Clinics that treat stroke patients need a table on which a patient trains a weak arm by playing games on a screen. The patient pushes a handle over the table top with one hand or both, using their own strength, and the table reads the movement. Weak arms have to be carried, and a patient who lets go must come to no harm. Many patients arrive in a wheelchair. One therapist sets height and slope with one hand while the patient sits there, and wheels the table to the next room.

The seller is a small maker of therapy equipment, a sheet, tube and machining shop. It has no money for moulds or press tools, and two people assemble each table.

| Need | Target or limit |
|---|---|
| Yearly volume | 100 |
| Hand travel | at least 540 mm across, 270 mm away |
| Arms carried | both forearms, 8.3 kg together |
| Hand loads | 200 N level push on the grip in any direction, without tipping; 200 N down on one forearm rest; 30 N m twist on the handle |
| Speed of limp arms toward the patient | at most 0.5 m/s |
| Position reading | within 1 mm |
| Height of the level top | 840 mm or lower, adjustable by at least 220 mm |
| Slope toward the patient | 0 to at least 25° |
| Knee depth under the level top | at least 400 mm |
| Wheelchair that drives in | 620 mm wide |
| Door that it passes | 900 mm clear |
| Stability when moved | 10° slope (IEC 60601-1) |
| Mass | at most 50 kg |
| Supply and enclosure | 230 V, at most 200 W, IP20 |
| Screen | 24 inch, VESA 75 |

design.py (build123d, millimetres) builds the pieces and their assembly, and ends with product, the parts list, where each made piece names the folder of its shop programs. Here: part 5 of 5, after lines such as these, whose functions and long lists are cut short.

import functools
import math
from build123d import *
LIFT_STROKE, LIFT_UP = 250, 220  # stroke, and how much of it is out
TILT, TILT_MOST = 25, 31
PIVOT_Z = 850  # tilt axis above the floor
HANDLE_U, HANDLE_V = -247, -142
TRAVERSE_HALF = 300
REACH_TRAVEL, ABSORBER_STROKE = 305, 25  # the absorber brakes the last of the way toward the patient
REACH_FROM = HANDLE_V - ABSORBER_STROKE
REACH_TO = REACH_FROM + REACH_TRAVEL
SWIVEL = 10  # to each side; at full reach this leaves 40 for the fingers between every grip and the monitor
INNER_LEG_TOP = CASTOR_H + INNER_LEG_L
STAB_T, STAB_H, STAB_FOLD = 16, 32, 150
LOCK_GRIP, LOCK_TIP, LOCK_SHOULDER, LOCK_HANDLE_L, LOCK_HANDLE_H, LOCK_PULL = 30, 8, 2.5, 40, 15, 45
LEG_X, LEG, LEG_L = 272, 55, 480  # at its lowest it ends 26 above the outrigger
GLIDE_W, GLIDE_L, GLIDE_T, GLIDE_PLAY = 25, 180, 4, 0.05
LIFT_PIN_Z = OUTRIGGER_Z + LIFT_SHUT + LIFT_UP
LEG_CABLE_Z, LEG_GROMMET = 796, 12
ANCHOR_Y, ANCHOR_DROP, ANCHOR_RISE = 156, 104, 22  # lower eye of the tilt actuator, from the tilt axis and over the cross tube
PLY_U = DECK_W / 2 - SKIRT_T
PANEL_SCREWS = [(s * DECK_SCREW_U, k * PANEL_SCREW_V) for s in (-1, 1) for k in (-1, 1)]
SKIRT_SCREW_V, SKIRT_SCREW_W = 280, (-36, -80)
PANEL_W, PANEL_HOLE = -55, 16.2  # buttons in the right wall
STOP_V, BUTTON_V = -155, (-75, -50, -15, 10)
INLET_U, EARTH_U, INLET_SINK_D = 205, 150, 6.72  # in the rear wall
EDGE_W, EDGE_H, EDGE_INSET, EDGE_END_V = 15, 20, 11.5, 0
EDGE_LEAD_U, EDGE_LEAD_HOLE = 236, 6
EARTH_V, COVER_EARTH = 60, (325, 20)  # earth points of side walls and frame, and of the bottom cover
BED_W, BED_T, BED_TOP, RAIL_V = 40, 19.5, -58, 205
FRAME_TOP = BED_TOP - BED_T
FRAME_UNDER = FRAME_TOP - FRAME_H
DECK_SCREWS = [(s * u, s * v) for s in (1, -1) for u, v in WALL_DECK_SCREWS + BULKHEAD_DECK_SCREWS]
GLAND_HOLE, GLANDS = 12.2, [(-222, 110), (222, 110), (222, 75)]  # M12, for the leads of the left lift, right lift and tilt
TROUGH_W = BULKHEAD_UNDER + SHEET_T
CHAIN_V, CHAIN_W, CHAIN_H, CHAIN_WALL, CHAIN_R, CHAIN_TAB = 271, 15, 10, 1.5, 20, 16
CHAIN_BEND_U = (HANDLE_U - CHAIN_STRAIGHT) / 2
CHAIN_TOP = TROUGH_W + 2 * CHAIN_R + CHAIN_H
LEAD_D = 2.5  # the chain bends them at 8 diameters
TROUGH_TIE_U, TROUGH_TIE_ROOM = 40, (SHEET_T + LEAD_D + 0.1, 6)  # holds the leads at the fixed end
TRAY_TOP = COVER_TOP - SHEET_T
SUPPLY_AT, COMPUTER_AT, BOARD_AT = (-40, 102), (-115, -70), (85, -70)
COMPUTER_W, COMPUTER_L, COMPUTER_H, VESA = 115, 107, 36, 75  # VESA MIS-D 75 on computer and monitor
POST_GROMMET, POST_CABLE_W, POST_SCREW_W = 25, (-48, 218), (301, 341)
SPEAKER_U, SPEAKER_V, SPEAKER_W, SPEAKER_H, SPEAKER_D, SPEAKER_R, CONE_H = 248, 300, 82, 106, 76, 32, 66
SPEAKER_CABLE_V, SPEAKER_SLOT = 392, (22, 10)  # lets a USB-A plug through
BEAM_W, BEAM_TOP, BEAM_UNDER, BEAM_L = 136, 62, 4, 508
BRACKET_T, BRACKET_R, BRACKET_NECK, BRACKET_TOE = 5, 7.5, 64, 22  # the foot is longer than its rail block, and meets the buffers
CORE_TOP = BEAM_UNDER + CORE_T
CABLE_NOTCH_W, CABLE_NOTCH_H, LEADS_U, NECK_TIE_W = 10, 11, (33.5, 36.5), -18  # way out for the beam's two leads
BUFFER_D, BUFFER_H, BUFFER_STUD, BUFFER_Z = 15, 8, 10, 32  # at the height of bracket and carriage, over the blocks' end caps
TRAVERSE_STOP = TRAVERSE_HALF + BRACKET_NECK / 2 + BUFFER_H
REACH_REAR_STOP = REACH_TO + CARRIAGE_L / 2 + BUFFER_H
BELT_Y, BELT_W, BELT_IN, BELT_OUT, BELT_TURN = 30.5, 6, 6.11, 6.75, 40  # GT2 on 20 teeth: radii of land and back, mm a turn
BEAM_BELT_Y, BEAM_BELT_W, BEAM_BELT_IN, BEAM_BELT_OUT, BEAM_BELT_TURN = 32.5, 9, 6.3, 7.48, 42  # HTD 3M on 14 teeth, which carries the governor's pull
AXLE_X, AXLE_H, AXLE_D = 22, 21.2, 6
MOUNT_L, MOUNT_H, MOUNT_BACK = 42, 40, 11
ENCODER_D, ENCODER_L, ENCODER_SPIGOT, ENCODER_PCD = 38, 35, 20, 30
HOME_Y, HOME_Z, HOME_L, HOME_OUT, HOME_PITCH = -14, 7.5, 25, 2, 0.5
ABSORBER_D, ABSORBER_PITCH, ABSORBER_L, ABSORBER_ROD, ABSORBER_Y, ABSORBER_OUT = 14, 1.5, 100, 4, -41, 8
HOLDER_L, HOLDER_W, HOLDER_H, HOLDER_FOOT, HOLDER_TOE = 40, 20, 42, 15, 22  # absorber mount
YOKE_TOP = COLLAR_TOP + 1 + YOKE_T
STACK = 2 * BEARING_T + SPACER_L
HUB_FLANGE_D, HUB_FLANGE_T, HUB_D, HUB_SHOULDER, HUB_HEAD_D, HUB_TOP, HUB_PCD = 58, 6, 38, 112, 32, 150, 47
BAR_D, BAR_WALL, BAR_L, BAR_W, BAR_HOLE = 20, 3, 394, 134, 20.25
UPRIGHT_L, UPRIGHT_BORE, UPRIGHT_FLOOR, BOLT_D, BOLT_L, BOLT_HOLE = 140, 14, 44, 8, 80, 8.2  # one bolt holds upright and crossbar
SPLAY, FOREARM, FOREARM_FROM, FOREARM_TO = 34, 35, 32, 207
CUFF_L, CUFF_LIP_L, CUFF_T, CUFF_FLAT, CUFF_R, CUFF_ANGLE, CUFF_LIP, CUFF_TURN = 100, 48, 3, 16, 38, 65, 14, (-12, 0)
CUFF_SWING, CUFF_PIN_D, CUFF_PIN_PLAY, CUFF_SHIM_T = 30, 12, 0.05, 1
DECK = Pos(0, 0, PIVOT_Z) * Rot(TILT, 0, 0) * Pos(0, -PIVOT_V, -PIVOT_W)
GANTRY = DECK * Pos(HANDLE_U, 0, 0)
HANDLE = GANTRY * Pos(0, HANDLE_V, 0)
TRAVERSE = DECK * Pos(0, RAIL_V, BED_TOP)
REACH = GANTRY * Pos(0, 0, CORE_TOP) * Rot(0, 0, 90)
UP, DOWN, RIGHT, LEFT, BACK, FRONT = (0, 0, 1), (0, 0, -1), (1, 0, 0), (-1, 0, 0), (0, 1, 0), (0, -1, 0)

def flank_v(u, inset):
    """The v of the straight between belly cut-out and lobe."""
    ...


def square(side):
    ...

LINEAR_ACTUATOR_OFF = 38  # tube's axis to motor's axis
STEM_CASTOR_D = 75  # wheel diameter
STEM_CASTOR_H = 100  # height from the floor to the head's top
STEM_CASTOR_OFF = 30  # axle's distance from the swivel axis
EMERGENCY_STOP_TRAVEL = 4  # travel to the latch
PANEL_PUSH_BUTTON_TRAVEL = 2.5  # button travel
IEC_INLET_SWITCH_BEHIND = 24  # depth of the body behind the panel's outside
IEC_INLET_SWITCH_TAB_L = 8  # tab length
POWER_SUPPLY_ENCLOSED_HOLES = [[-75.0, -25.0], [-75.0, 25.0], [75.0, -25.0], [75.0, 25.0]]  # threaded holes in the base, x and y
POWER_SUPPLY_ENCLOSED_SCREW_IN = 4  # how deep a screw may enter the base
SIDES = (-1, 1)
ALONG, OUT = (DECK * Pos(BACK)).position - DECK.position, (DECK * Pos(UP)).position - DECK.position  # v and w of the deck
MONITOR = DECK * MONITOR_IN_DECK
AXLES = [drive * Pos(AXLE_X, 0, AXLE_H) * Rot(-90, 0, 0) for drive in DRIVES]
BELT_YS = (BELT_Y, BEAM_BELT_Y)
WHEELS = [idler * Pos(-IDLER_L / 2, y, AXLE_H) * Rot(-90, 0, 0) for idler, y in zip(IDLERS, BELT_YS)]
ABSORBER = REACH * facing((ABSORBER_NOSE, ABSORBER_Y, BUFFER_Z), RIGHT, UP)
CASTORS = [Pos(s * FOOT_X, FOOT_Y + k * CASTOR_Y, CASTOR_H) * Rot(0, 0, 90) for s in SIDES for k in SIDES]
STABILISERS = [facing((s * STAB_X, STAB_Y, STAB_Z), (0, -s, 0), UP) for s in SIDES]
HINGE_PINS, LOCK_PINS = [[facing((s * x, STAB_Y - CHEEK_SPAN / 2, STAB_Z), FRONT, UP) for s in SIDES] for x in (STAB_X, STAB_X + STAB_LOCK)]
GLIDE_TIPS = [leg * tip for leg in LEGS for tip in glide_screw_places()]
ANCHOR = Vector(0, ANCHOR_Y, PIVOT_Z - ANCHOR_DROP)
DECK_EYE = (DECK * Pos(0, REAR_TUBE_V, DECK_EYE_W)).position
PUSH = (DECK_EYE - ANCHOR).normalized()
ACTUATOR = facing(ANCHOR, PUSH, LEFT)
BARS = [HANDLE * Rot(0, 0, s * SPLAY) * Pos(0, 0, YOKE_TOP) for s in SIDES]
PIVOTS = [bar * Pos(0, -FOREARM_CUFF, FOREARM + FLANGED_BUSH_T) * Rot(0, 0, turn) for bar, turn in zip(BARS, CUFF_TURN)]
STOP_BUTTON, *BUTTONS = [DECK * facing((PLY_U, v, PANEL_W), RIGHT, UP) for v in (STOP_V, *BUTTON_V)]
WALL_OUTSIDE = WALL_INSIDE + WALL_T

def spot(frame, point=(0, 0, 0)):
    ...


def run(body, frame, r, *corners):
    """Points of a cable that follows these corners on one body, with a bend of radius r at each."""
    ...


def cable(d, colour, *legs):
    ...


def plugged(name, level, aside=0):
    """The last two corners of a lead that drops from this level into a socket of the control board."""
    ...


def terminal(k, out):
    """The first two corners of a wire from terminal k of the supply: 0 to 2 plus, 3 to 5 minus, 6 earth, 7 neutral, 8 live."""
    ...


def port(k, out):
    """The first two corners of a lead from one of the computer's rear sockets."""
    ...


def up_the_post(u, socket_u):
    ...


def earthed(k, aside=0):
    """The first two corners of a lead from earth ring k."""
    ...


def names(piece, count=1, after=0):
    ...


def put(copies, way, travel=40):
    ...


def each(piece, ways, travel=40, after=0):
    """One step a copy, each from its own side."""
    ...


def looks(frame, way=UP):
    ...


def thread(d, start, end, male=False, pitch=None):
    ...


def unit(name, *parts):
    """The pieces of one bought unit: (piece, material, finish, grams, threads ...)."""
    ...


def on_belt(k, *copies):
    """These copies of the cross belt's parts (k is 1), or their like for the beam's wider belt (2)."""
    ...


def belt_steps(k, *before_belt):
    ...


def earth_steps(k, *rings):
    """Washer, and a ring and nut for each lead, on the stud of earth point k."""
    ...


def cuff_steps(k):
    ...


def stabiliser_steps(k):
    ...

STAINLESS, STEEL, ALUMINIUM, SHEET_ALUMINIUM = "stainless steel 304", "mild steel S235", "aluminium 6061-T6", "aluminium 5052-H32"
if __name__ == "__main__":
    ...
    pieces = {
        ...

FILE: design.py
        **unit("energy chain 15 x 10, R20, 373 long, with end links", ("Energy chain", "pa6", "black plastic", 30)),
        **unit("safety edge 15 x 20, normally closed, 24 V 0.2 A, switches in 3 mm, 1490 long, self-adhesive", ("Safety edge", "rubber", "black rubber", 240)),
        **unit("photoelectric proximity switch M5, 5 V, 10 mm range", ("Home switch", "stainless steel", "stainless steel", 3, thread(5, (0, 0, 0), (0, 0, -HOME_L), True, HOME_PITCH))),
        **unit("shaft circlip DIN 471 12 x 1, groove 11.5 x 1.1", ("Circlip", "spring steel", "blackened spring steel", 0.5)),
        **unit("ribbed rubber grip 25 on 20, 183 long", ("Side grip", "rubber", "#1c1a19 rubber", 36)),
        **unit("ribbed rubber grip 25 on 20, 140 long", ("Upright grip", "rubber", "#1c1a19 rubber", 28)),
        **unit("loop webbing, 38 wide, one end folded back and box-stitched", ("Cuff strap", "fabric", "#2b2828 fabric", 9)),
        **unit("hook webbing, 38 wide, one end folded back and box-stitched", ("Hook strap", "fabric", "#2b2828 fabric", 9)),
        **unit("monitor 24 inch, HDMI, 24 V 25 W, VESA 75", ("Monitor screen", "glass", "#aee9f8 plastic", 1100),
               ("Monitor case", "ABS and steel", "#26262a plastic", 2200, *[thread(4, (x, 0, z), (x, -10, z)) for x, z in square(VESA)])),
        **unit("USB desk loudspeaker 5 V 1.2 W", ("Speaker shell", "ABS", "#d9d6d0 plastic", 130), ("Speaker baffle", "ABS", "black plastic", 90), ("Speaker cone", "aluminium", "chrome", 3)),
        **unit("fanless computer with wireless link, 24 V 20 W, VESA 75", ("Computer", "aluminium", "dark grey paint", 520, *[thread(4, (x, y, 0), (x, y, 6)) for x, y in square(VESA)])),
        **unit("enclosed power supply 24 V 200 W, 8.8 A, 215 x 115 x 30", ("Terminal cover", "pc", "clear", 2.6),
               ("Power supply", "aluminium", "aluminium", 660, *[thread(4, (x, y, 0), (x, y, POWER_SUPPLY_ENCLOSED_SCREW_IN)) for x, y in POWER_SUPPLY_ENCLOSED_HOLES])),
        **unit("IEC appliance inlet with switch and fuse T3.15 A, C14, 10 A, screwed", ("Mains inlet", "pa6", "black plastic", 28), ("Mains rocker", "pc", "red plastic", 1.5)),
        **unit("serrated lock washer DIN 6798 A 4.3", ("Earth washer", "spring steel", "zinc steel", 0.2)),
        **unit("crimp ring terminal M4, red, 0.5-1.5 mm2", ("Earth ring", "copper, tinned", "tin", 0.6), ("Earth sleeve", "pvc", "red plastic", 0.1)),
        **unit("emergency stop button 16 mm, 30 mm head, twist release, 2 NC", ("Stop body", "pa6", "black plastic", 5, thread(16, (0, 0, -9.5), (0, 0, -0.5), True, 1)), ("Stop head", "pa6", "red plastic", 6),
               ("Stop nut", "pa6", "grey plastic", 1.5, thread(16, (0, 0, -5.9), (0, 0, -2), pitch=1)), ("Stop contacts", "pa6", "grey plastic", 5)),
        **unit("panel push button 16 mm, momentary, flush, 3 A", ("Button body", STAINLESS, "stainless steel", 13.7, thread(16, (0, 0, 0), (0, 0, -15), True, 1)),
               ("Button", STAINLESS, "stainless steel", 2.3), ("Button nut", "nickel brass", "nickel", 2.4, thread(16, (0, 0, -2), (0, 0, -5), pitch=1))),
    }
    for piece in ("Leg grommet", "Post grommet", "Cross belt", "Beam belt", "Trough tie", "Neck tie", "Energy chain", "Cuff spring"):
        pieces[piece]["flexible"] = True
    for piece in ("Nose screw", "Beam cover screw", "Wall screw", "Post screw", "Hub screw"):
        pieces[piece]["finish"] = "blackened steel"
    for piece in ("Skirt screw", "Strap screw"):
        pieces[piece]["finish"] = "zinc steel"
    pieces["Absorber mount"]["threads"] = [thread(ABSORBER_D, (-HOLDER_L / 2, 0, BUFFER_Z), (HOLDER_L / 2, 0, BUFFER_Z), pitch=ABSORBER_PITCH)]

    def axle_parts(k):
        return ([f"{piece}-{k}" for piece in ("Pulley shaft", "Axle sleeve", "Shim", "Coupling", "Encoder shaft")] + on_belt(k, "Pulley-1", "Pulley screws-1")
                + names("Coupling screw", 2, 2 * k - 2) + names("Axle bearing inner", 2, 2 * k - 2))

    def drive_parts(k):
        return ([f"{piece}-{k}" for piece in ("Encoder mount", "Encoder body", "Home switch", "Home nut", "Buffer", "Idler mount")] + on_belt(k, "Idler sleeve-1", "Idler screw-1") + names("Encoder screw", 3, 3 * k - 3)
                + [name for piece in ("Mount screw", "Stop screw", "Axle bearing outer") for name in names(piece, 2, 2 * k - 2)])

    def all_of(counts):
        return [name for piece, count in counts.items() for name in names(piece, count)]

    def pairs(piece, others, how, after=0):
        return [[name, other, how] for name, other in zip(names(piece, len(others), after), others)]

    BOARD_SCREWS, FIELD_SCREWS = [[f"Deck screw-{k}" for k, place in enumerate(DECK_SCREWS, 1) if (place in PANEL_SCREWS) == field] for field in (False, True)]
    KEYS, HANDS = ("raise key", "lower key", "steeper key", "flatter key"), {1: "left", 2: "right"}
    bodies = {
        "base": names("Foot", 2),
        **{f"castor {k} fork": [f"Castor fork-{k}"] for k in range(1, 5)},
        **{f"castor {k} wheel": [f"Castor wheel-{k}"] for k in range(1, 5)},
        **{f"{hand} stabiliser": [f"{piece}-{k}" for piece in ("Stabiliser", "Toe stud", "Toe pad", "Toe nut")] for k, hand in HANDS.items()},
        **{f"{hand} lock pin": [f"Lock pin-{k}", f"Lock pin handle-{k}"] for k, hand in HANDS.items()},
        "legs": all_of({"Outer leg": 2, "Leg plug": 2, "Leg grommet": 2, "Leg arm": 2, "Cross tube": 1, "Fork": 4, "Anchor lug": 2, "Lift case": 2, "Leg pin": 2, "Eye sleeve": 4, "Tilt pin": 2, "Tilt clip": 2,
                        "Tilt shim": 2, "Fork shim": 4, "Eye pin": 1, "Eye clip": 1, "Eye shim": 1, "Glide": 6, "Front glide": 2, "Glide screw": len(GLIDE_TIPS)})
        + names("Square plug", 2) + names("Lift clip", 2, 2) + names("Lift shim", 2, 2),
        "actuator": ["Tilt actuator housing-1", "Tilt actuator motor-1"],
        "actuator rod": ["Tilt actuator rod-1"],
        "deck": all_of({"Bearer": 2, "Frame tube": 2, "Strut": 4, "Frame nut": 18, "Post": 1, "Post nut": 4, "Post plug": 1, "Post grommet": 2, "Deck lug": 2, "Pivot block": 2, "Pivot bush": 4,
                        "Pivot screw": 4, "Rail bed": 2, "Bed screw": 8, "Cross rail": 2, "Rail screw": 22, "Bulkhead": 2, "Bulkhead screw": 4, "Trough tie": 1, "Left wall": 1, "Right wall": 1,
                        "Wall screw": 8, "Deck": 1, "Front board": 1, "Rear board": 1, "Deck screw": 20, "Front strip": 1, "Rear strip": 1, "Skirt": 1, "Rear wall": 1, "Skirt screw": 8,
                        "Bottom cover": 1, "Cover screw": 12, "Clinch nut": 14, "Gland": 3, "Gland nut": 3, "Tray": 1, "Tray screw": 6, "Power supply": 1, "Terminal cover": 1, "Computer": 1,
                        "Supply screw": 4, "Computer screw": 4, "Standoff": 4, "Control board": 1, "Board screw": 4, "Mains inlet": 1, "Mains rocker": 1, "Earth stud": 4, "Earth screw": 1,
                        "Earth washer": 5, "Earth nut": 5, "Earth ring": 6, "Earth sleeve": 6, "Stop body": 1, "Stop nut": 1, "Stop contacts": 1, "Button body": 4, "Button nut": 4,
                        "Monitor bracket": 1, "Monitor case": 1, "Monitor screen": 1, "Monitor screw": 4, "Post screw": 4, "Speaker shell": 2, "Speaker baffle": 2, "Speaker cone": 2,
                        "Wall stay": 4, "Stay nut": 12, "Stay screw": 12, "Inlet screw": 2, "Inlet nut": 2, "Safety edge": 1, "Chain guide": 1, "Energy chain": 1, "Trough nut": 4, "Chain screw": 4,
                        "Cross belt": 1}) + ["Eye pin-2", "Eye clip-2", "Eye shim-2"] + drive_parts(1) + names("Idler mount", 2, 2) + names("Buffer", 3, 2) + names("Stop screw", 4, 4),
        "gantry": all_of({"Rail block": 2, "Front bracket": 1, "Rear bracket": 1, "Bracket washer": 8, "Bracket screw": 8, "Neck tie": 1, "Nose screw": 6, "Beam core": 1, "Beam rail": 1, "Beam cover": 2,
                          "Beam cover screw": 8, "Belt clamp": 2, "Large washer": 4, "Cross clamp screw": 4, "Beam belt": 1, "Chain driver": 1, "Absorber mount": 1, "Absorber screw": 2, "Absorber body": 1,
                          "Absorber nut": 1, "Governor bracket": 1, "Governor bracket screw": 2, "Governor case": 1, "Governor screw": 2})
        + names("Rail screw", 7, 22) + names("Clinch nut", 8, 14) + names("Chain screw", 4, 4) + drive_parts(2),
        "absorber rod": ["Absorber rod-1"],
        "carriage": all_of({"Carriage": 1, "Carriage screw": 4, "Stem": 1, "Stem screw": 4, "Peg": 1, "Swivel bearing inner": 2, "Inner spacer": 1, "Circlip": 1, "Beam clamp screw": 4})
        + names("Rail block", 2, 2) + names("Beam belt clamp", 2) + names("Large washer", 4, 4),
        "handle": all_of({"Swivel bearing outer": 2, "Outer spacer": 1, "Yoke": 1, "Hub": 1, "Hub screw": 4, "Crossbar": 1, "Crossbar screw": 1, "Upright": 1, "Upright bolt": 1, "Side grip": 2,
                          "Upright grip": 1, "Forearm bar": 2, "Nut strip": 2, "Forearm screw": 4, "Forearm plug": 2, "Cuff bush": 4, "Cuff peg": 2, "Cuff shim": 2}),
        **{f"{hand} cuff": [f"{piece}-{k}" for piece in ("Cuff pivot", "Cuff shell", "Cuff pad", "Cuff strap", "Hook strap", "Cuff spring", "Cuff clip")] + [f"Cuff shim-{k + 2}"]
           + names("Cuff screw", 2, 2 * k - 2) + names("Strap screw", 2, 2 * k - 2) + names("Large washer", 2, 2 * k + 6) for k, hand in HANDS.items()},
        "stop head": ["Stop head-1"], **{key: [f"Button-{k}"] for k, key in enumerate(KEYS, 1)},
        "traverse pulley": axle_parts(1), "traverse idler": ["Idler wheel-1"], "reach pulley": axle_parts(2) + ["Governor rotor-1"], "reach idler": ["Beam idler wheel-1"],
    }

    joins = [  # the welds are TIG fillets; the glue under strips, speakers and safety edge is adhesive tape, and on the idlers' screws threadlocker
        *pairs("Foot", ["Base tube-1"] * 2, "weld"), *pairs("Outrigger", names("Foot", 2), "weld"), *pairs("Inner leg", names("Outrigger", 2), "weld"),
        *pairs("Outrigger cap", ["Outrigger-1", "Outrigger-2", "Outrigger-2", "Outrigger-1"], "weld"),
        *pairs("Cheek", ["Foot-1"] * 2 + ["Foot-2"] * 2, "weld"), *pairs("Hinge clip", names("Hinge pin", 2), "snap"),
        *pairs("Leg arm", names("Outer leg", 2), "weld"), *pairs("Leg arm", ["Cross tube-1"] * 2, "weld"),
        *pairs("Fork", names("Outer leg", 2) * 2, "weld"), *pairs("Anchor lug", ["Cross tube-1"] * 2, "weld"),
        *[[side, cross, "weld"] for side in names("Bearer", 2) for cross in names("Frame tube", 2)], ["Post-1", "Frame tube-2", "weld"], *pairs("Deck lug", ["Frame tube-2"] * 2, "weld"),
        *pairs("Strut", ["Bearer-1"] * 2 + ["Bearer-2"] * 2, "weld"), *pairs("Post nut", ["Post-1"] * 4, "crimp"),
        *pairs("Frame nut", ["Bearer-1"] * 4 + ["Bearer-2"] * 4 + names("Frame tube", 2) * 2 + ["Bearer-1"] * 3 + ["Bearer-2"] * 3, "crimp"),
        *pairs("Foot plug", names("Foot", 2) * 2, "press"), *pairs("Leg plug", names("Outer leg", 2), "press"), ["Post plug-1", "Post-1", "press"], *pairs("Forearm plug", names("Forearm bar", 2), "press"),
        *pairs("Square plug", names("Leg arm", 2), "press"), *pairs("Pivot bush", names("Pivot block", 2) * 2, "press"),
        *pairs("Lift clip", names("Foot pin", 2) + names("Leg pin", 2), "snap"), *pairs("Tilt clip", names("Tilt pin", 2), "snap"), *pairs("Eye clip", names("Eye pin", 2), "snap"), ["Circlip-1", "Stem-1", "snap"],
        *pairs("Leg grommet", names("Outer leg", 2), "snap"), *pairs("Post grommet", ["Post-1"] * 2, "snap"),
        *pairs("Stay nut", [stay for stay in names("Wall stay", 4) for w in SKIRT_SCREW_W] + names("Wall stay", 4), "press"), *pairs("Trough nut", ["Bulkhead-2"] * 4, "press"),
        *pairs("Clinch nut", ["Bottom cover-1"] * 6 + ["Left wall-1"] * 4 + ["Right wall-1"] * 4 + ["Beam cover-1"] * 4 + ["Beam cover-2"] * 4, "press"), *pairs("Standoff", ["Tray-1"] * 4, "press"),
        *pairs("Earth stud", ["Rear wall-1", "Right wall-1", "Left wall-1", "Bottom cover-1"], "press"),
        *pairs("Cuff bush", names("Forearm bar", 2) * 2, "press"), *pairs("Cuff peg", names("Forearm bar", 2), "press"), *pairs("Cuff clip", names("Cuff pivot", 2), "snap"),
        ["Trough tie-1", "Bulkhead-2", "tie"], ["Neck tie-1", "Rear bracket-1", "tie"], ["Idler screw-1", "Idler mount-1", "glue"], ["Beam idler screw-1", "Idler mount-2", "glue"],
        *pairs("Axle bearing outer", ["Encoder mount-1"] * 2 + ["Encoder mount-2"] * 2, "press"), ["Peg-1", "Stem-1", "press"],
        ["Front strip-1", "Front board-1", "glue"], ["Rear strip-1", "Rear board-1", "glue"], *pairs("Speaker shell", ["Rear strip-1"] * 2, "glue"), *pairs("Cuff pad", names("Cuff shell", 2), "glue"),
        *pairs("Side grip", ["Crossbar-1"] * 2, "press"), ["Upright grip-1", "Upright-1", "press"], ["Skirt-1", "Front board-1", "glue"], ["Safety edge-1", "Bottom cover-1", "glue"],
    ]
    joints = [
        {"name": "lift", "type": "slide", "on": "base", "moves": "legs", "at": (LEG_X, 0, INNER_LEG_TOP), "axis": UP, "range": [-LIFT_UP, LIFT_STROKE - LIFT_UP], "holds_by": ["Lift case-1", "Lift rod-1"]},
        {"name": "tilt", "type": "hinge", "on": "legs", "moves": "deck", "at": (LEG_X, 0, PIVOT_Z), "axis": RIGHT, "range": [-TILT, TILT_MOST - TILT], "holds_by": ["Tilt actuator housing-1", "Tilt actuator rod-1"]},
        {"name": "actuator swing", "type": "hinge", "on": "legs", "moves": "actuator", "at": ANCHOR, "axis": RIGHT},
        {"name": "actuator stroke", "type": "slide", "on": "actuator", "moves": "actuator rod", "at": ANCHOR + PUSH * 150, "axis": PUSH},
        {"name": "traverse", "type": "slide", "on": "deck", "moves": "gantry", "at": spot(TRAVERSE, (HANDLE_U, 0, 10)), "axis": RIGHT, "range": [-TRAVERSE_HALF - HANDLE_U, TRAVERSE_HALF - HANDLE_U], "holds_by": "hand"},
        {"name": "reach", "type": "slide", "on": "gantry", "moves": "carriage", "at": spot(REACH, (HANDLE_V, 0, 10)), "axis": ALONG, "range": [REACH_FROM - HANDLE_V, REACH_TO - HANDLE_V], "holds_by": "hand"},
        {"name": "absorber", "type": "slide", "on": "gantry", "moves": "absorber rod", "at": spot(ABSORBER), "axis": ALONG, "range": [-ABSORBER_STROKE, 0]},
        {"name": "swivel", "type": "hinge", "on": "carriage", "moves": "handle", "at": spot(HANDLE, (0, 0, YOKE_TOP + STACK / 2)), "axis": OUT, "range": [-SWIVEL, SWIVEL], "holds_by": "hand"},
        *[{"name": f"{hand} cuff", "type": "hinge", "on": "handle", "moves": f"{hand} cuff", "at": spot(PIVOTS[k - 1], (0, 0, -FOREARM / 2)), "axis": OUT,
           "range": [s * CUFF_SWING - CUFF_TURN[k - 1] for s in SIDES], "holds_by": [f"Cuff spring-{k}", f"Cuff shim-{k}"]} for k, hand in HANDS.items()],
        *[{"name": f"{hand} lock pin", "type": "slide", "on": "base", "moves": f"{hand} lock pin", "at": spot(LOCK_PINS[k - 1]), "axis": FRONT, "range": [0, LOCK_PULL], "loose": True} for k, hand in HANDS.items()],
        *[{"name": f"{hand} stabiliser", "type": "hinge", "on": "base", "moves": f"{hand} stabiliser", "at": spot(STABILISERS[k - 1]), "axis": looks(STABILISERS[k - 1]), "range": [0, STAB_FOLD],
           "after": {f"{hand} lock pin": LOCK_PULL}, "holds_by": [f"Lock pin-{k}", f"Stabiliser-{k}"]} for k, hand in HANDS.items()],
        *[{"name": f"{axis} {wheel}", "type": "hinge", "on": on, "moves": f"{axis} {wheel}", "at": spot(place), "axis": looks(place)}
          for axis, on, axle, y, idler in zip(("traverse", "reach"), ("deck", "gantry"), AXLES, BELT_YS, WHEELS) for wheel, place in (("pulley", axle * Pos(0, 0, y)), ("idler", idler))],
        *[{"name": key, "type": "slide", "on": "deck", "moves": key, "at": spot(place), "axis": LEFT, "range": [0, PANEL_PUSH_BUTTON_TRAVEL]} for key, place in zip(KEYS, BUTTONS)],
        {"name": "stop", "type": "slide", "on": "deck", "moves": "stop head", "at": spot(STOP_BUTTON), "axis": LEFT, "range": [0, EMERGENCY_STOP_TRAVEL]},
        *[{"name": f"castor {k} swivel", "type": "hinge", "on": "base", "moves": f"castor {k} fork", "at": spot(place), "axis": UP} for k, place in enumerate(CASTORS, 1)],
        *[{"name": f"castor {k} wheel", "type": "hinge", "on": f"castor {k} fork", "moves": f"castor {k} wheel", "at": spot(place, (STEM_CASTOR_OFF, 0, STEM_CASTOR_D / 2 - STEM_CASTOR_H)), "axis": RIGHT}
          for k, place in enumerate(CASTORS, 1)],
    ]
    base_steps = [{"put": ["Foot-1"]}, put("Base tube-1", RIGHT), put("Foot-2", RIGHT), put(names("Outrigger", 2), DOWN),
                  put(names("Outrigger cap", 2), LEFT), put(names("Outrigger cap", 2, 2), RIGHT), put(names("Inner leg", 2), UP), put(names("Cheek", 4), UP, 60),
                  *each("Castor plate", (FRONT, BACK) * 2, 70), *[put(f"Castor head-{k}, Castor fork-{k}, Castor wheel-{k}", DOWN) for k in range(1, 5)], put(names("Foot plug", 2), FRONT), put(names("Foot plug", 2, 2), BACK)]
    leg_steps = [{"put": ["Leg arm-1"]}, put("Cross tube-1", RIGHT), put("Leg arm-2", RIGHT), put(names("Outer leg", 2), FRONT), put(names("Fork", 2), LEFT), put(names("Fork", 2, 2), RIGHT),
                 put("Anchor lug-1", UP), put("Anchor lug-2", UP), put(names("Square plug", 2), BACK), put(names("Leg grommet", 2), BACK), *[put(f"Lift case-{k}, Lift rod-{k}", DOWN, 500) for k in (1, 2)],
                 put(names("Eye sleeve", 4), UP, 60), *each("Leg pin", (LEFT, RIGHT), 70), *each("Lift shim", (RIGHT, LEFT), 15, 2), put(names("Lift clip", 2, 2), DOWN, 15), put(names("Leg plug", 2), UP, 70)]
    # The glides go in from below with their screws backed off; the screws are then brought up, once, until the leg runs without shake.
    glide_steps = [*[{"put": [name], "path": [Vector(DOWN) * (GLIDE_L + 5), Vector(way) * 30]} for name, way in zip(names("Front glide", 2) + names("Glide", 6), (FRONT, FRONT) + (LEFT, RIGHT, BACK) * 2)],
                   *[put([f"Glide screw-{k}" for k, tip in enumerate(GLIDE_TIPS, 1) if looks(tip).dot(Vector(way)) > 0.5], way, 20) for way in (FRONT, LEFT, RIGHT, BACK)]]
    left_steps = [{"put": ["Left wall-1"]}, put(names("Clinch nut", 4, 6), RIGHT), *earth_steps(3)]
    panel_steps = [{"put": ["Right wall-1"]}, put(names("Clinch nut", 4, 10), LEFT), *earth_steps(2), put("Stop body-1, Stop head-1", RIGHT), put("Stop nut-1", LEFT), put("Stop contacts-1", LEFT),
                   *[put(f"Button body-{k}, Button-{k}", RIGHT) for k in range(1, 5)], put(names("Button nut", 4), LEFT)]
    rear_steps = [{"put": ["Rear wall-1"]}, *earth_steps(1, (6, 5)), put("Mains inlet-1, Mains rocker-1", ALONG), put(names("Inlet screw", 2), ALONG), put(names("Inlet nut", 2), -ALONG)]
    stay_steps = [step for k in range(1, 5) for step in (
        {"group": f"stay {k}", "steps": [{"put": [f"Wall stay-{k}"]}, put(names("Stay nut", 2, 2 * k - 2), -ALONG), put(f"Stay nut-{k + 8}", OUT, 15)]}, put(f"@stay {k}", -OUT, 100))]
    chain_steps = [{"group": "chain", "steps": [{"put": ["Chain driver-1"]}, put("Energy chain-1", ALONG), put(names("Chain screw", 2, 4), -OUT, 15)]},
                   {"put": ["@chain"], "path": [OUT * 20, Vector(LEFT) * 40, OUT * 100]}, put(names("Chain screw", 2), OUT, 70), put(names("Chain screw", 2, 6), OUT)]
    bottom_steps = [{"put": ["Bottom cover-1"]}, put(names("Clinch nut", 6), OUT), *earth_steps(4), put(names("Gland", 3), -OUT), put(names("Gland nut", 3), OUT), put("Safety edge-1", -OUT)]
    tray_steps = [{"put": ["Tray-1"]}, put(names("Standoff", 4), -OUT), put("Power supply-1, Terminal cover-1", OUT), put(names("Supply screw", 4), -OUT), put("Computer-1", OUT),
                  put(names("Computer screw", 4), -OUT), put("Control board-1", OUT), put(names("Board screw", 4), OUT)]
    governor_steps = [{"group": "governor", "steps": [{"put": ["Governor bracket-1"]}, put("Governor case-1, Governor rotor-1", LEFT), put(names("Governor screw", 2), LEFT)]},
                      put("@governor", LEFT), put(names("Governor bracket screw", 2), OUT, 50)]
    beam_steps = [
        {"put": ["Beam core-1"]}, put("Beam rail-1", OUT), put(names("Rail screw", 7, 22), OUT), put("Absorber mount-1", OUT, 50), put(names("Absorber screw", 2), OUT, 60),
        put("Rail block-3", -ALONG, 170), put("Rail block-4", -ALONG, 110), put("Carriage-1", OUT),
        put(names("Carriage screw", 4), OUT), {"group": "stem", "steps": [{"put": ["Stem-1"]}, put("Peg-1", OUT)]}, put("@stem", OUT), put(names("Stem screw", 4), OUT, 60), *belt_steps(2, *governor_steps),
        put("Absorber body-1, Absorber rod-1", -ALONG, 100), put("Absorber nut-1", -ALONG, 70),
    ]
    deck_steps = [
        {"put": ["Bearer-1"]}, put(names("Frame tube", 2), RIGHT), put("Bearer-2", RIGHT), put("Deck lug-1", -OUT), put("Deck lug-2", -OUT), put("Post-1", OUT), put(names("Strut", 4), OUT),
        put(names("Frame nut", 12), -OUT), put(names("Frame nut", 6, 12), OUT), put(names("Post nut", 2), LEFT), put(names("Post nut", 2, 2), RIGHT),
        put("Earth washer-5", OUT), put("Earth ring-5, Earth sleeve-5", OUT), put("Earth screw-1", OUT), put(names("Post grommet", 2), -ALONG), put(names("Pivot block", 2), -OUT), put(names("Pivot screw", 4), OUT),
        put(names("Rail bed", 2), OUT), put(names("Bed screw", 4, 4), -OUT),
        {"group": "trough", "steps": [{"put": ["Bulkhead-2"]}, put(names("Trough nut", 4), -OUT), put("Chain guide-1", OUT, 70), put(names("Chain screw", 2, 2), OUT, 70)]},
        put("Bulkhead-1", OUT), put("@trough", OUT), put(names("Bulkhead screw", 4), OUT, 80),
        put(names("Cross rail", 2), OUT), put(names("Rail screw", 22), OUT), put(names("Rail block", 2), LEFT, 180), put("Front bracket-1, Rear bracket-1", OUT, 60),
        put(names("Bracket washer", 8), OUT), put(names("Bracket screw", 8), OUT), *belt_steps(1),
        *[step for k, way in ((3, RIGHT), (4, LEFT)) for step in ({"group": f"stop {k}", "steps": [{"put": [f"Idler mount-{k}"]}, put(f"Buffer-{k + 1}", way)]}, put(f"@stop {k}", OUT, 60))],
        put(names("Stop screw", 4, 4), OUT), *chain_steps, {"put": ["Trough tie-1", "Neck tie-1"], "in_place": "tied"},
        {"group": "left wall", "steps": left_steps}, put("@left wall", LEFT, 60), {"group": "button panel", "steps": panel_steps}, put("@button panel", RIGHT, 60),
        put(names("Wall screw", 2), LEFT), put(names("Wall screw", 2, 6), RIGHT), put("Front board-1", OUT, 90), put("Rear board-1", OUT, 420), put(BOARD_SCREWS, -OUT, 100),
        put("Deck-1", OUT, 90), put(FIELD_SCREWS, -OUT, 100), {"group": "beam", "steps": beam_steps}, put("@beam", OUT, 80), put(names("Nose screw", 3), -ALONG), put(names("Nose screw", 3, 3), ALONG),
        # The finished gantry is run from end to end. It draws the loose front bed parallel, which is shimmed where it stands off the bearer, and only now screwed down from below.
        put(names("Bed screw", 4), -OUT), put(names("Wall screw", 2, 2), LEFT), put(names("Wall screw", 2, 4), RIGHT), *stay_steps, put(names("Deck screw", 4, 16), -OUT, 100),
        put("Skirt-1", -ALONG, 180), {"group": "rear wall", "steps": rear_steps}, put("@rear wall", ALONG, 180), put(names("Stay screw", 8), ALONG),
        put(names("Skirt screw", 4), LEFT), put(names("Skirt screw", 4, 4), RIGHT), put("Front strip-1", OUT, 70), put("Rear strip-1", OUT, 420),
        {"group": "bottom", "steps": bottom_steps}, put("@bottom", -OUT, 60), put(names("Cover screw", 12), -OUT), put(names("Stay screw", 4, 8), -OUT),
        {"group": "electrics", "steps": tray_steps}, put("@electrics", -OUT, 60), put(names("Tray screw", 6), -OUT), put(names("Pivot bush", 2), LEFT), put(names("Pivot bush", 2, 2), RIGHT),
    ]
    cover_steps = [step for k, side, inward in ((1, LEFT, -ALONG), (2, RIGHT, ALONG)) for step in (
        {"group": f"cover {k}", "steps": [{"put": [f"Beam cover-{k}"]}, put(names("Clinch nut", 2, 4 * k + 10), inward), put(names("Clinch nut", 2, 4 * k + 12), -inward)]}, put(f"@cover {k}", side, 80),
        put(names("Beam cover screw", 2, 4 * k - 4), -inward, 20), put(names("Beam cover screw", 2, 4 * k - 2), inward, 20))]
    yoke_steps = [{"put": ["Yoke-1"]}, put("Forearm bar-1", OUT), put("Forearm bar-2", OUT), *each("Nut strip", [looks(bar, FRONT) for bar in BARS], 180),
                  put(names("Forearm screw", 4), -OUT), *each("Forearm plug", [looks(bar, FRONT) for bar in BARS]),
                  put(names("Cuff bush", 2), OUT), put(names("Cuff bush", 2, 2), -OUT), put(names("Cuff peg", 2), OUT, 50), *cuff_steps(1), *cuff_steps(2)]
    monitor_steps = [{"put": ["Monitor case-1", "Monitor screen-1"]}, put("Monitor bracket-1", looks(MONITOR, BACK)), put(names("Monitor screw", 4), looks(MONITOR, BACK), 120)]
    order = [
        {"group": "base", "steps": base_steps}, {"put": ["@base"]}, {"group": "legs", "steps": leg_steps}, put("@legs", UP, 520), put(names("Foot pin", 2), FRONT, 70),
        put(names("Lift shim", 2), BACK, 15), put(names("Lift clip", 2), DOWN, 15), *glide_steps, *stabiliser_steps(1), *stabiliser_steps(2),
        {"group": "deck", "steps": deck_steps}, put("@deck", UP, 250), put(names("Fork shim", 2), BACK), put(names("Fork shim", 2, 2), BACK),
        *each("Tilt pin", (LEFT, RIGHT), 75), *each("Tilt shim", (RIGHT, LEFT), 15), put(names("Tilt clip", 2), DOWN, 20),
        put("Tilt actuator housing-1, Tilt actuator motor-1, Tilt actuator rod-1", BACK, 150), put(names("Eye pin", 2), RIGHT), put(names("Eye shim", 2), LEFT, 15), put(names("Eye clip", 2), DOWN, 15),
        *cover_steps,
        {"group": "forearm rests", "steps": yoke_steps}, put("@forearm rests", OUT, 60), put("Swivel bearing inner-1, Swivel bearing outer-1", OUT, 80), put("Inner spacer-1", OUT, 80), put("Outer spacer-1", OUT, 80),
        put("Swivel bearing inner-2, Swivel bearing outer-2", OUT, 60), put("Circlip-1", OUT, 50), put("Hub-1", OUT, 90), put(names("Hub screw", 4), OUT, 90),
        put("Crossbar-1", LEFT, 420), put("Upright-1", OUT, 50), put("Upright bolt-1", OUT, 190), put("Crossbar screw-1", ALONG), *each("Side grip", (LEFT, RIGHT), 190), put("Upright grip-1", OUT, 150),
        *[put(f"Speaker shell-{k}, Speaker baffle-{k}, Speaker cone-{k}", OUT) for k in (1, 2)],
        {"group": "monitor", "steps": monitor_steps}, put("@monitor", OUT, 200),
        put(names("Post screw", 2), LEFT), put(names("Post screw", 2, 2), RIGHT), put("Post plug-1", OUT),
    ]

    # The electrics and their cables
    # 230 V, 1.5 A: C14 inlet, its T3.15 A fuse and two-pole switch, to the supply's L and N, in double-insulated wire with insulated receptacles.
    # Earth goes to its own nut on the rear wall's stud. From there one lead goes to the supply, and so to its tray; another to right wall, frame, bottom cover and left wall.
    # 24 V, 8.8 A from the supply, which limits its own current: monitor 1 A and computer 0.9 A on 1 mm2, control board 5 A through its 7.5 A fuse.
    # 24 V for the motors, behind two relays in series (5 A): U1 left lift (J3, 2 A), U2 tilt (J4, 1.5 A), U3 right lift (J5, 2 A).
    #   The stop button's first contact (J2) cuts K1's coil, and its second the feed of the four hold-to-run keys (J6). K2 is closed only by a key, so no fault of the controller starts a motor.
    #   J2 has five ways, the first one empty, so that no encoder's plug fits its 24 V.
    #   The keys that lower and steepen are fed through the safety edge (J11): when it touches a thigh, a hand or an armrest, K2 drops, and only raising and flattening work.
    #   K1 charges the bridges' capacitor through 470 ohms, and K2's coil hangs on that charge, so neither relay closes on an empty one. The controller reads the rail and K1's coil, and so finds a welded K1.
    #   The bridges limit at 2.4 A for the lift and 1.6 A for the tilt, and lift and tilt never run together; the motors' plugs and wires bear 3 A.
    #   The lift leads also carry each actuator's Hall signal. The screws lock themselves, so there are no brakes.
    # 5 V, 0.5 A from U4: controller A1, traverse encoder (J7) and home switch (J8), reach encoder (J9) and home switch (J10).
    # Computer: USB to the controller, HDMI to the monitor, USB sound and 5 V to the left speaker, which feeds the right one.
    LOW, SLOT_V, TIED_W = FRAME_UNDER + 9, (BEAM_L + BRACKET_T) / 2, TROUGH_W + LEAD_D / 2 + 0.05  # under the rail beds; the rear bracket's middle; on the rear bulkhead's foot
    WORLD, (GLAND_U, GLAND_V), TILT_GLAND_V, BOND_W = Location(), GLANDS[1], GLANDS[2][1], FRAME_TOP + 6
    ENCODER_W, TAB_V, (HOME_U, LEAD_U) = BED_TOP + AXLE_H, WALL_OUTSIDE - IEC_INLET_SWITCH_BEHIND - IEC_INLET_SWITCH_TAB_L, LEADS_U

    def lift_lead(s, *inside):
        return cable(5, "black", ("legs", WORLD, (s * LEG_X, 13, LIFT_PIN_Z - 14), (s * LEG_X, 13, LEG_CABLE_Z), (s * LEG_X, 36, LEG_CABLE_Z)),
                     ("deck", DECK, (s * GLAND_U, GLAND_V, -128), (s * GLAND_U, GLAND_V, -56), *inside))

    def earth_lead(*corners):
        return cable(2.2, "green", ("deck", DECK, *corners))

    def beam_lead(side, in_beam, in_deck):
        """Down beside the rear bracket's neck, and through the energy chain on this side of its middle."""
        u, lane, top, low, bend = in_beam[-1][0], CHAIN_V + side * (LEAD_D + 0.5) / 2, CHAIN_TOP - CHAIN_H / 2, TROUGH_W + CHAIN_H / 2, CHAIN_BEND_U - CHAIN_R
        return {"d": LEAD_D, "finish": "grey rubber", "through": [
            *run("gantry", GANTRY, 4 * LEAD_D, *in_beam, (u, SLOT_V, top - 2), (u - 10, lane, top), (CHAIN_TAB / 2, lane, top)),
            *run("gantry", DECK, CHAIN_R, (HANDLE_U, lane, top), (bend, lane, top), (bend, lane, low), (CHAIN_BEND_U + 10, lane, low)),
            *run("deck", DECK, 4 * LEAD_D, (0, lane, low), (CHAIN_TAB + 2, lane, low), (TROUGH_TIE_U - 8, lane, TIED_W), (TROUGH_TIE_U + 27 + 3 * side, lane, TIED_W), *in_deck)]}

    def speaker_drop(u, w):
        return (u, SPEAKER_V + SPEAKER_D, w), (u, SPEAKER_CABLE_V, w)

    cables = [
        *[cable(2.5, colour, ("deck", DECK, *terminal(k, u), (u, 290, LOW + 4), (u, 325, PANEL_W + 17.5), (u, TAB_V, PANEL_W + 17.5))) for colour, k, u in (("brown", 8, INLET_U - 4), ("blue", 7, INLET_U + 4))],
        earth_lead((INLET_U, TAB_V, PANEL_W - 11.5), (INLET_U, 350, PANEL_W - 11.5), (EARTH_U, 350, -23), *earthed(0)[::-1]),
        earth_lead(*terminal(6, 195), (195, 290, LOW + 4), (170, 312, BOND_W), (112, 370, PANEL_W), *earthed(5, 0.6)[::-1]),
        earth_lead(*earthed(5, -0.6), (116, 372, -62), (230, 312, BOND_W), (310, 312, BOND_W), (335, 290, LOW), (335, 170, LOW), (350, 92, PANEL_W), *earthed(1, 0.6)[::-1]),
        earth_lead(*earthed(1, -0.6), (335, 92, BOND_W), *earthed(4, 0.6)[::-1]),
        earth_lead(*earthed(4, -0.6), (COVER_EARTH[0], 40, BOND_W), (350, -12, LOW), *earthed(3, 0.6)[::-1]),
        earth_lead(*earthed(3, -0.6), (COVER_EARTH[0], -60, BOND_W), (300, -165, BOND_W), (-300, -165, BOND_W), (-350, -92, PANEL_W), *earthed(2)[::-1]),
        cable(2.5, "red", ("deck", DECK, *terminal(1, 126.5), (126.5, 20, -66), *plugged("supply", -66, -2.5))),
        cable(2.5, "black", ("deck", DECK, *terminal(3, 131.5), (131.5, 20, -66), *plugged("supply", -66, 2.5))),
        cable(4, "black", ("deck", DECK, *port(2, 15), (86, 15, TRAY_TOP + 16), *terminal(0, 86)[::-1])),
        cable(4, "black", ("deck", DECK, *terminal(5, 100), (100, 140, LOW - 4), (100, 292, LOW - 4), (55, 292, POST_CABLE_W[0]), *up_the_post(4, 12))),
        cable(5, "black", ("deck", DECK, *port(0, 10), (-170, 45, LOW), (-170, 292, LOW), (-80, 292, POST_CABLE_W[0]), *up_the_post(-4, -10))),
        cable(3.5, "grey", ("deck", DECK, (COMPUTER_AT[0] + COMPUTER_W / 2 - 6.5, plugged("usb", 0)[0][1], TRAY_TOP + 16), (-20, plugged("usb", 0)[0][1], TRAY_TOP + 16), plugged("usb", TRAY_TOP + 10)[0])),
        cable(3, "black", ("deck", DECK, *speaker_drop(-SPEAKER_U - 1.7, 30), (-SPEAKER_U - 1.7, SPEAKER_CABLE_V, -55), (-195, 320, -55), (-195, 285, LOW), (-195, 70, LOW), (-160, 25, -70), *port(1, 20)[::-1])),
        cable(2.5, "black", ("deck", DECK, *speaker_drop(-SPEAKER_U + 1.7, 30), (-SPEAKER_U + 1.7, SPEAKER_CABLE_V, -26), (SPEAKER_U, SPEAKER_CABLE_V, -26), *speaker_drop(SPEAKER_U, 30)[::-1])),
        cable(4, "grey", ("deck", DECK, (TRAVERSE_STOP + AXLE_X - ENCODER_D / 2, 148, ENCODER_W), (190, 148, ENCODER_W), (190, -112, ENCODER_W), *plugged("traverse", ENCODER_W))),
        cable(2.5, "grey", ("deck", TRAVERSE, (TRAVERSE_STOP + HOME_L - HOME_OUT, HOME_Y, HOME_Z), (TRAVERSE_STOP + MOUNT_L + 2, HOME_Y, HOME_Z), (TRAVERSE_STOP + MOUNT_L + 2, -75, HOME_Z), (300, -75, 28)),
              ("deck", DECK, (280, 130, -30), (198, 130, -30), (198, -112, -30), *plugged("traverse home", -30))),
        beam_lead(1, [(56, REACH_REAR_STOP + AXLE_X - ENCODER_D / 2, CORE_TOP + AXLE_H), (56, 188, CORE_TOP + AXLE_H), (LEAD_U, 188, 10), (LEAD_U, SLOT_V, 10)],
                  [(110, 233, TIED_W), (135, 233, LOW), (160, 233, LOW), (160, 165, LOW), (160, 120, -44), (160, -20, -44), (77, -70, -44), *plugged("reach", -44)]),
        beam_lead(-1, [(-HOME_Y, REACH_REAR_STOP + HOME_L - HOME_OUT, CORE_TOP + HOME_Z), (-HOME_Y, 252.5, CORE_TOP + HOME_Z), (HOME_U, 252.5, CORE_TOP + HOME_Z), (HOME_U, 252.5, 13), (HOME_U, SLOT_V, 3)],
                  [(102, 229, TIED_W), (128, 229, LOW), (152, 229, LOW), (152, 170, LOW), (168, 120, -50), (168, -25, -50), (61, -85, -50), *plugged("reach home", -50)]),
        cable(3, "black", ("deck", DECK, *[(EDGE_LEAD_U, flank_v(EDGE_LEAD_U, EDGE_INSET), w) for w in (TRAY_TOP, -64)], (EDGE_LEAD_U, -325, -64), (312, -318, -64), (326, -304, LOW), (326, -180, LOW), (312, -140, -68), (175, -100, -68),
                           *plugged("edge", -68))),
        lift_lead(-1, (-170, 22, -56), (56, 22, -56), *plugged("left lift", -56)),
        lift_lead(1, (205, 25, -56), (108, 25, -56), *plugged("right lift", -56)),
        cable(5, "black", ("actuator", ACTUATOR, (-0.9 * LINEAR_ACTUATOR_OFF, 0, -6), (-0.9 * LINEAR_ACTUATOR_OFF, 0, -12)),
              ("legs", WORLD, (40, ANCHOR_Y - 24, ANCHOR.Z - 26), (GLAND_U, ANCHOR_Y - 24, ANCHOR.Z - 26), (GLAND_U, 26, ANCHOR.Z - 10), (GLAND_U, 26, ANCHOR.Z + 40)),
              ("deck", DECK, (GLAND_U, TILT_GLAND_V, -128), (GLAND_U, TILT_GLAND_V, -62), (185, 35, -62), (82, 35, -62), *plugged("tilt", -62))),
        *[cable(1.6, "red", ("deck", DECK, (PLY_U - 33, STOP_V + 4.4 * k, PANEL_W + 6.7 * s), (175, STOP_V + 4.4 * k, PANEL_W + 6.7 * s), *plugged("stop", PANEL_W + 6.7 * s, 2.5 * k + 1.25 * (s + 1))))
          for k in SIDES for s in SIDES],
        *[cable(1.6, "white", ("deck", DECK, (PLY_U - 32, v, PANEL_W), (330 - 6 * k, v, PANEL_W), (215, -119 + 2 * k, -62), *plugged("keys", -62, 2.5 * k - 8.75)))
          for k, v in enumerate(middle + 4 * s for middle in BUTTON_V for s in SIDES)],
    ]

    product = {
        "name": "ArmAble arm trainer", "yearly": 100, "pieces": pieces, "bodies": bodies, "joins": joins, "joints": joints, "order": order, "cables": cables,
        "loops": [{"between": ["actuator rod", "deck"], "at": DECK_EYE, "axis": RIGHT}],
        "stops": [{"joint": "traverse", "at": -TRAVERSE_HALF - HANDLE_U, "between": ["Rear bracket-1", "Buffer-3"]}, {"joint": "traverse", "at": TRAVERSE_HALF - HANDLE_U, "between": ["Rear bracket-1", "Buffer-1"]},
                  {"joint": "reach", "at": REACH_FROM - HANDLE_V, "between": ["Carriage-1", "Absorber body-1"]}, {"joint": "reach", "at": REACH_TO - HANDLE_V, "between": ["Carriage-1", "Buffer-2"]},
                  *[{"joint": "swivel", "at": s * SWIVEL, "between": ["Yoke-1", "Peg-1"]} for s in SIDES],
                  *[{"joint": f"{hand} cuff", "at": s * CUFF_SWING - CUFF_TURN[k - 1], "between": [f"Cuff pivot-{k}", f"Cuff peg-{k}"]} for k, hand in HANDS.items() for s in SIDES],
                  *[{"joint": f"{hand} stabiliser", "at": at, "between": [f"Stabiliser-{k}", f"Foot-{k}"]} for k, hand in HANDS.items() for at in (0, STAB_FOLD)]],
        "followers": [{"joint": "absorber", "between": ["Absorber rod-1", "Carriage-1"], "toward": 1}],
        "slings": [["Energy chain-1", "deck", "gantry"]],
        "couples": [couple for k, (axis, belt, turn) in enumerate((("traverse", "Cross belt-1", BELT_TURN), ("reach", "Beam belt-1", BEAM_BELT_TURN)), 1) for couple in (
            {"follows": f"{axis} pulley", "drive": axis, "ratio": 360 / turn, "between": on_belt(k, "Pulley-1", "Belt clamp-2"), "belt": belt},
            {"follows": f"{axis} idler", "drive": f"{axis} pulley", "between": on_belt(k, "Idler wheel-1", "Pulley-1"), "belt": belt})],
        "drives": [*[{"joint": "lift", "by": [f"Lift case-{k}", f"Lift rod-{k}"], "rated": 750, "peak": 750, "speed": 12} for k in (1, 2)],
                   {"joint": "tilt", "by": ["Tilt actuator housing-1", "Tilt actuator rod-1"], "rated": 260, "peak": 260, "speed": 1.8}],  # 1500 N on a lever of 174 at least
        "tools": [{"on": "Hub-1", "at": spot(HANDLE, (0, 0, BAR_W)), "payload_kg": 8.3}],
        "carries": [{"on": names("Cuff pad", 2), "newtons": 81}],
        "show": [{"light": True, "seconds": 0.3}, {"move": {"lift": -160, "tilt": -20}, "seconds": 1.5},
                 {"move": {"traverse": 250, "reach": 270, "swivel": 5, "left cuff": 0, "right cuff": 8}, "seconds": 1.1},
                 {"move": {"traverse": 500, "reach": 40, "swivel": -SWIVEL, "left cuff": -16, "right cuff": -15}, "seconds": 1.1},
                 {"move": {"traverse": 100, "reach": 200, "swivel": SWIVEL, "left cuff": 15, "right cuff": 20}, "seconds": 1.1},
                 {"move": {"lift": 0, "tilt": 0, "traverse": 0, "reach": 0, "swivel": 0, "left cuff": 0, "right cuff": 0}, "seconds": 1.5}],
        "spec": {"grams": 49000, "volts": 230, "watts": 200, "ip": 20, "mates": [["Monitor bracket-1", "VESA 75"]],
                 "loads": [{"on": "Upright-1", "newtons": 200, "way": RIGHT, "at": spot(HANDLE, (0, 0, HUB_TOP + UPRIGHT_L / 2))}, {"on": "Cuff shell-2", "newtons": 200, "way": DOWN},
                           {"joint": "swivel", "newton_metres": 30}]},  # a hand's full force
    }
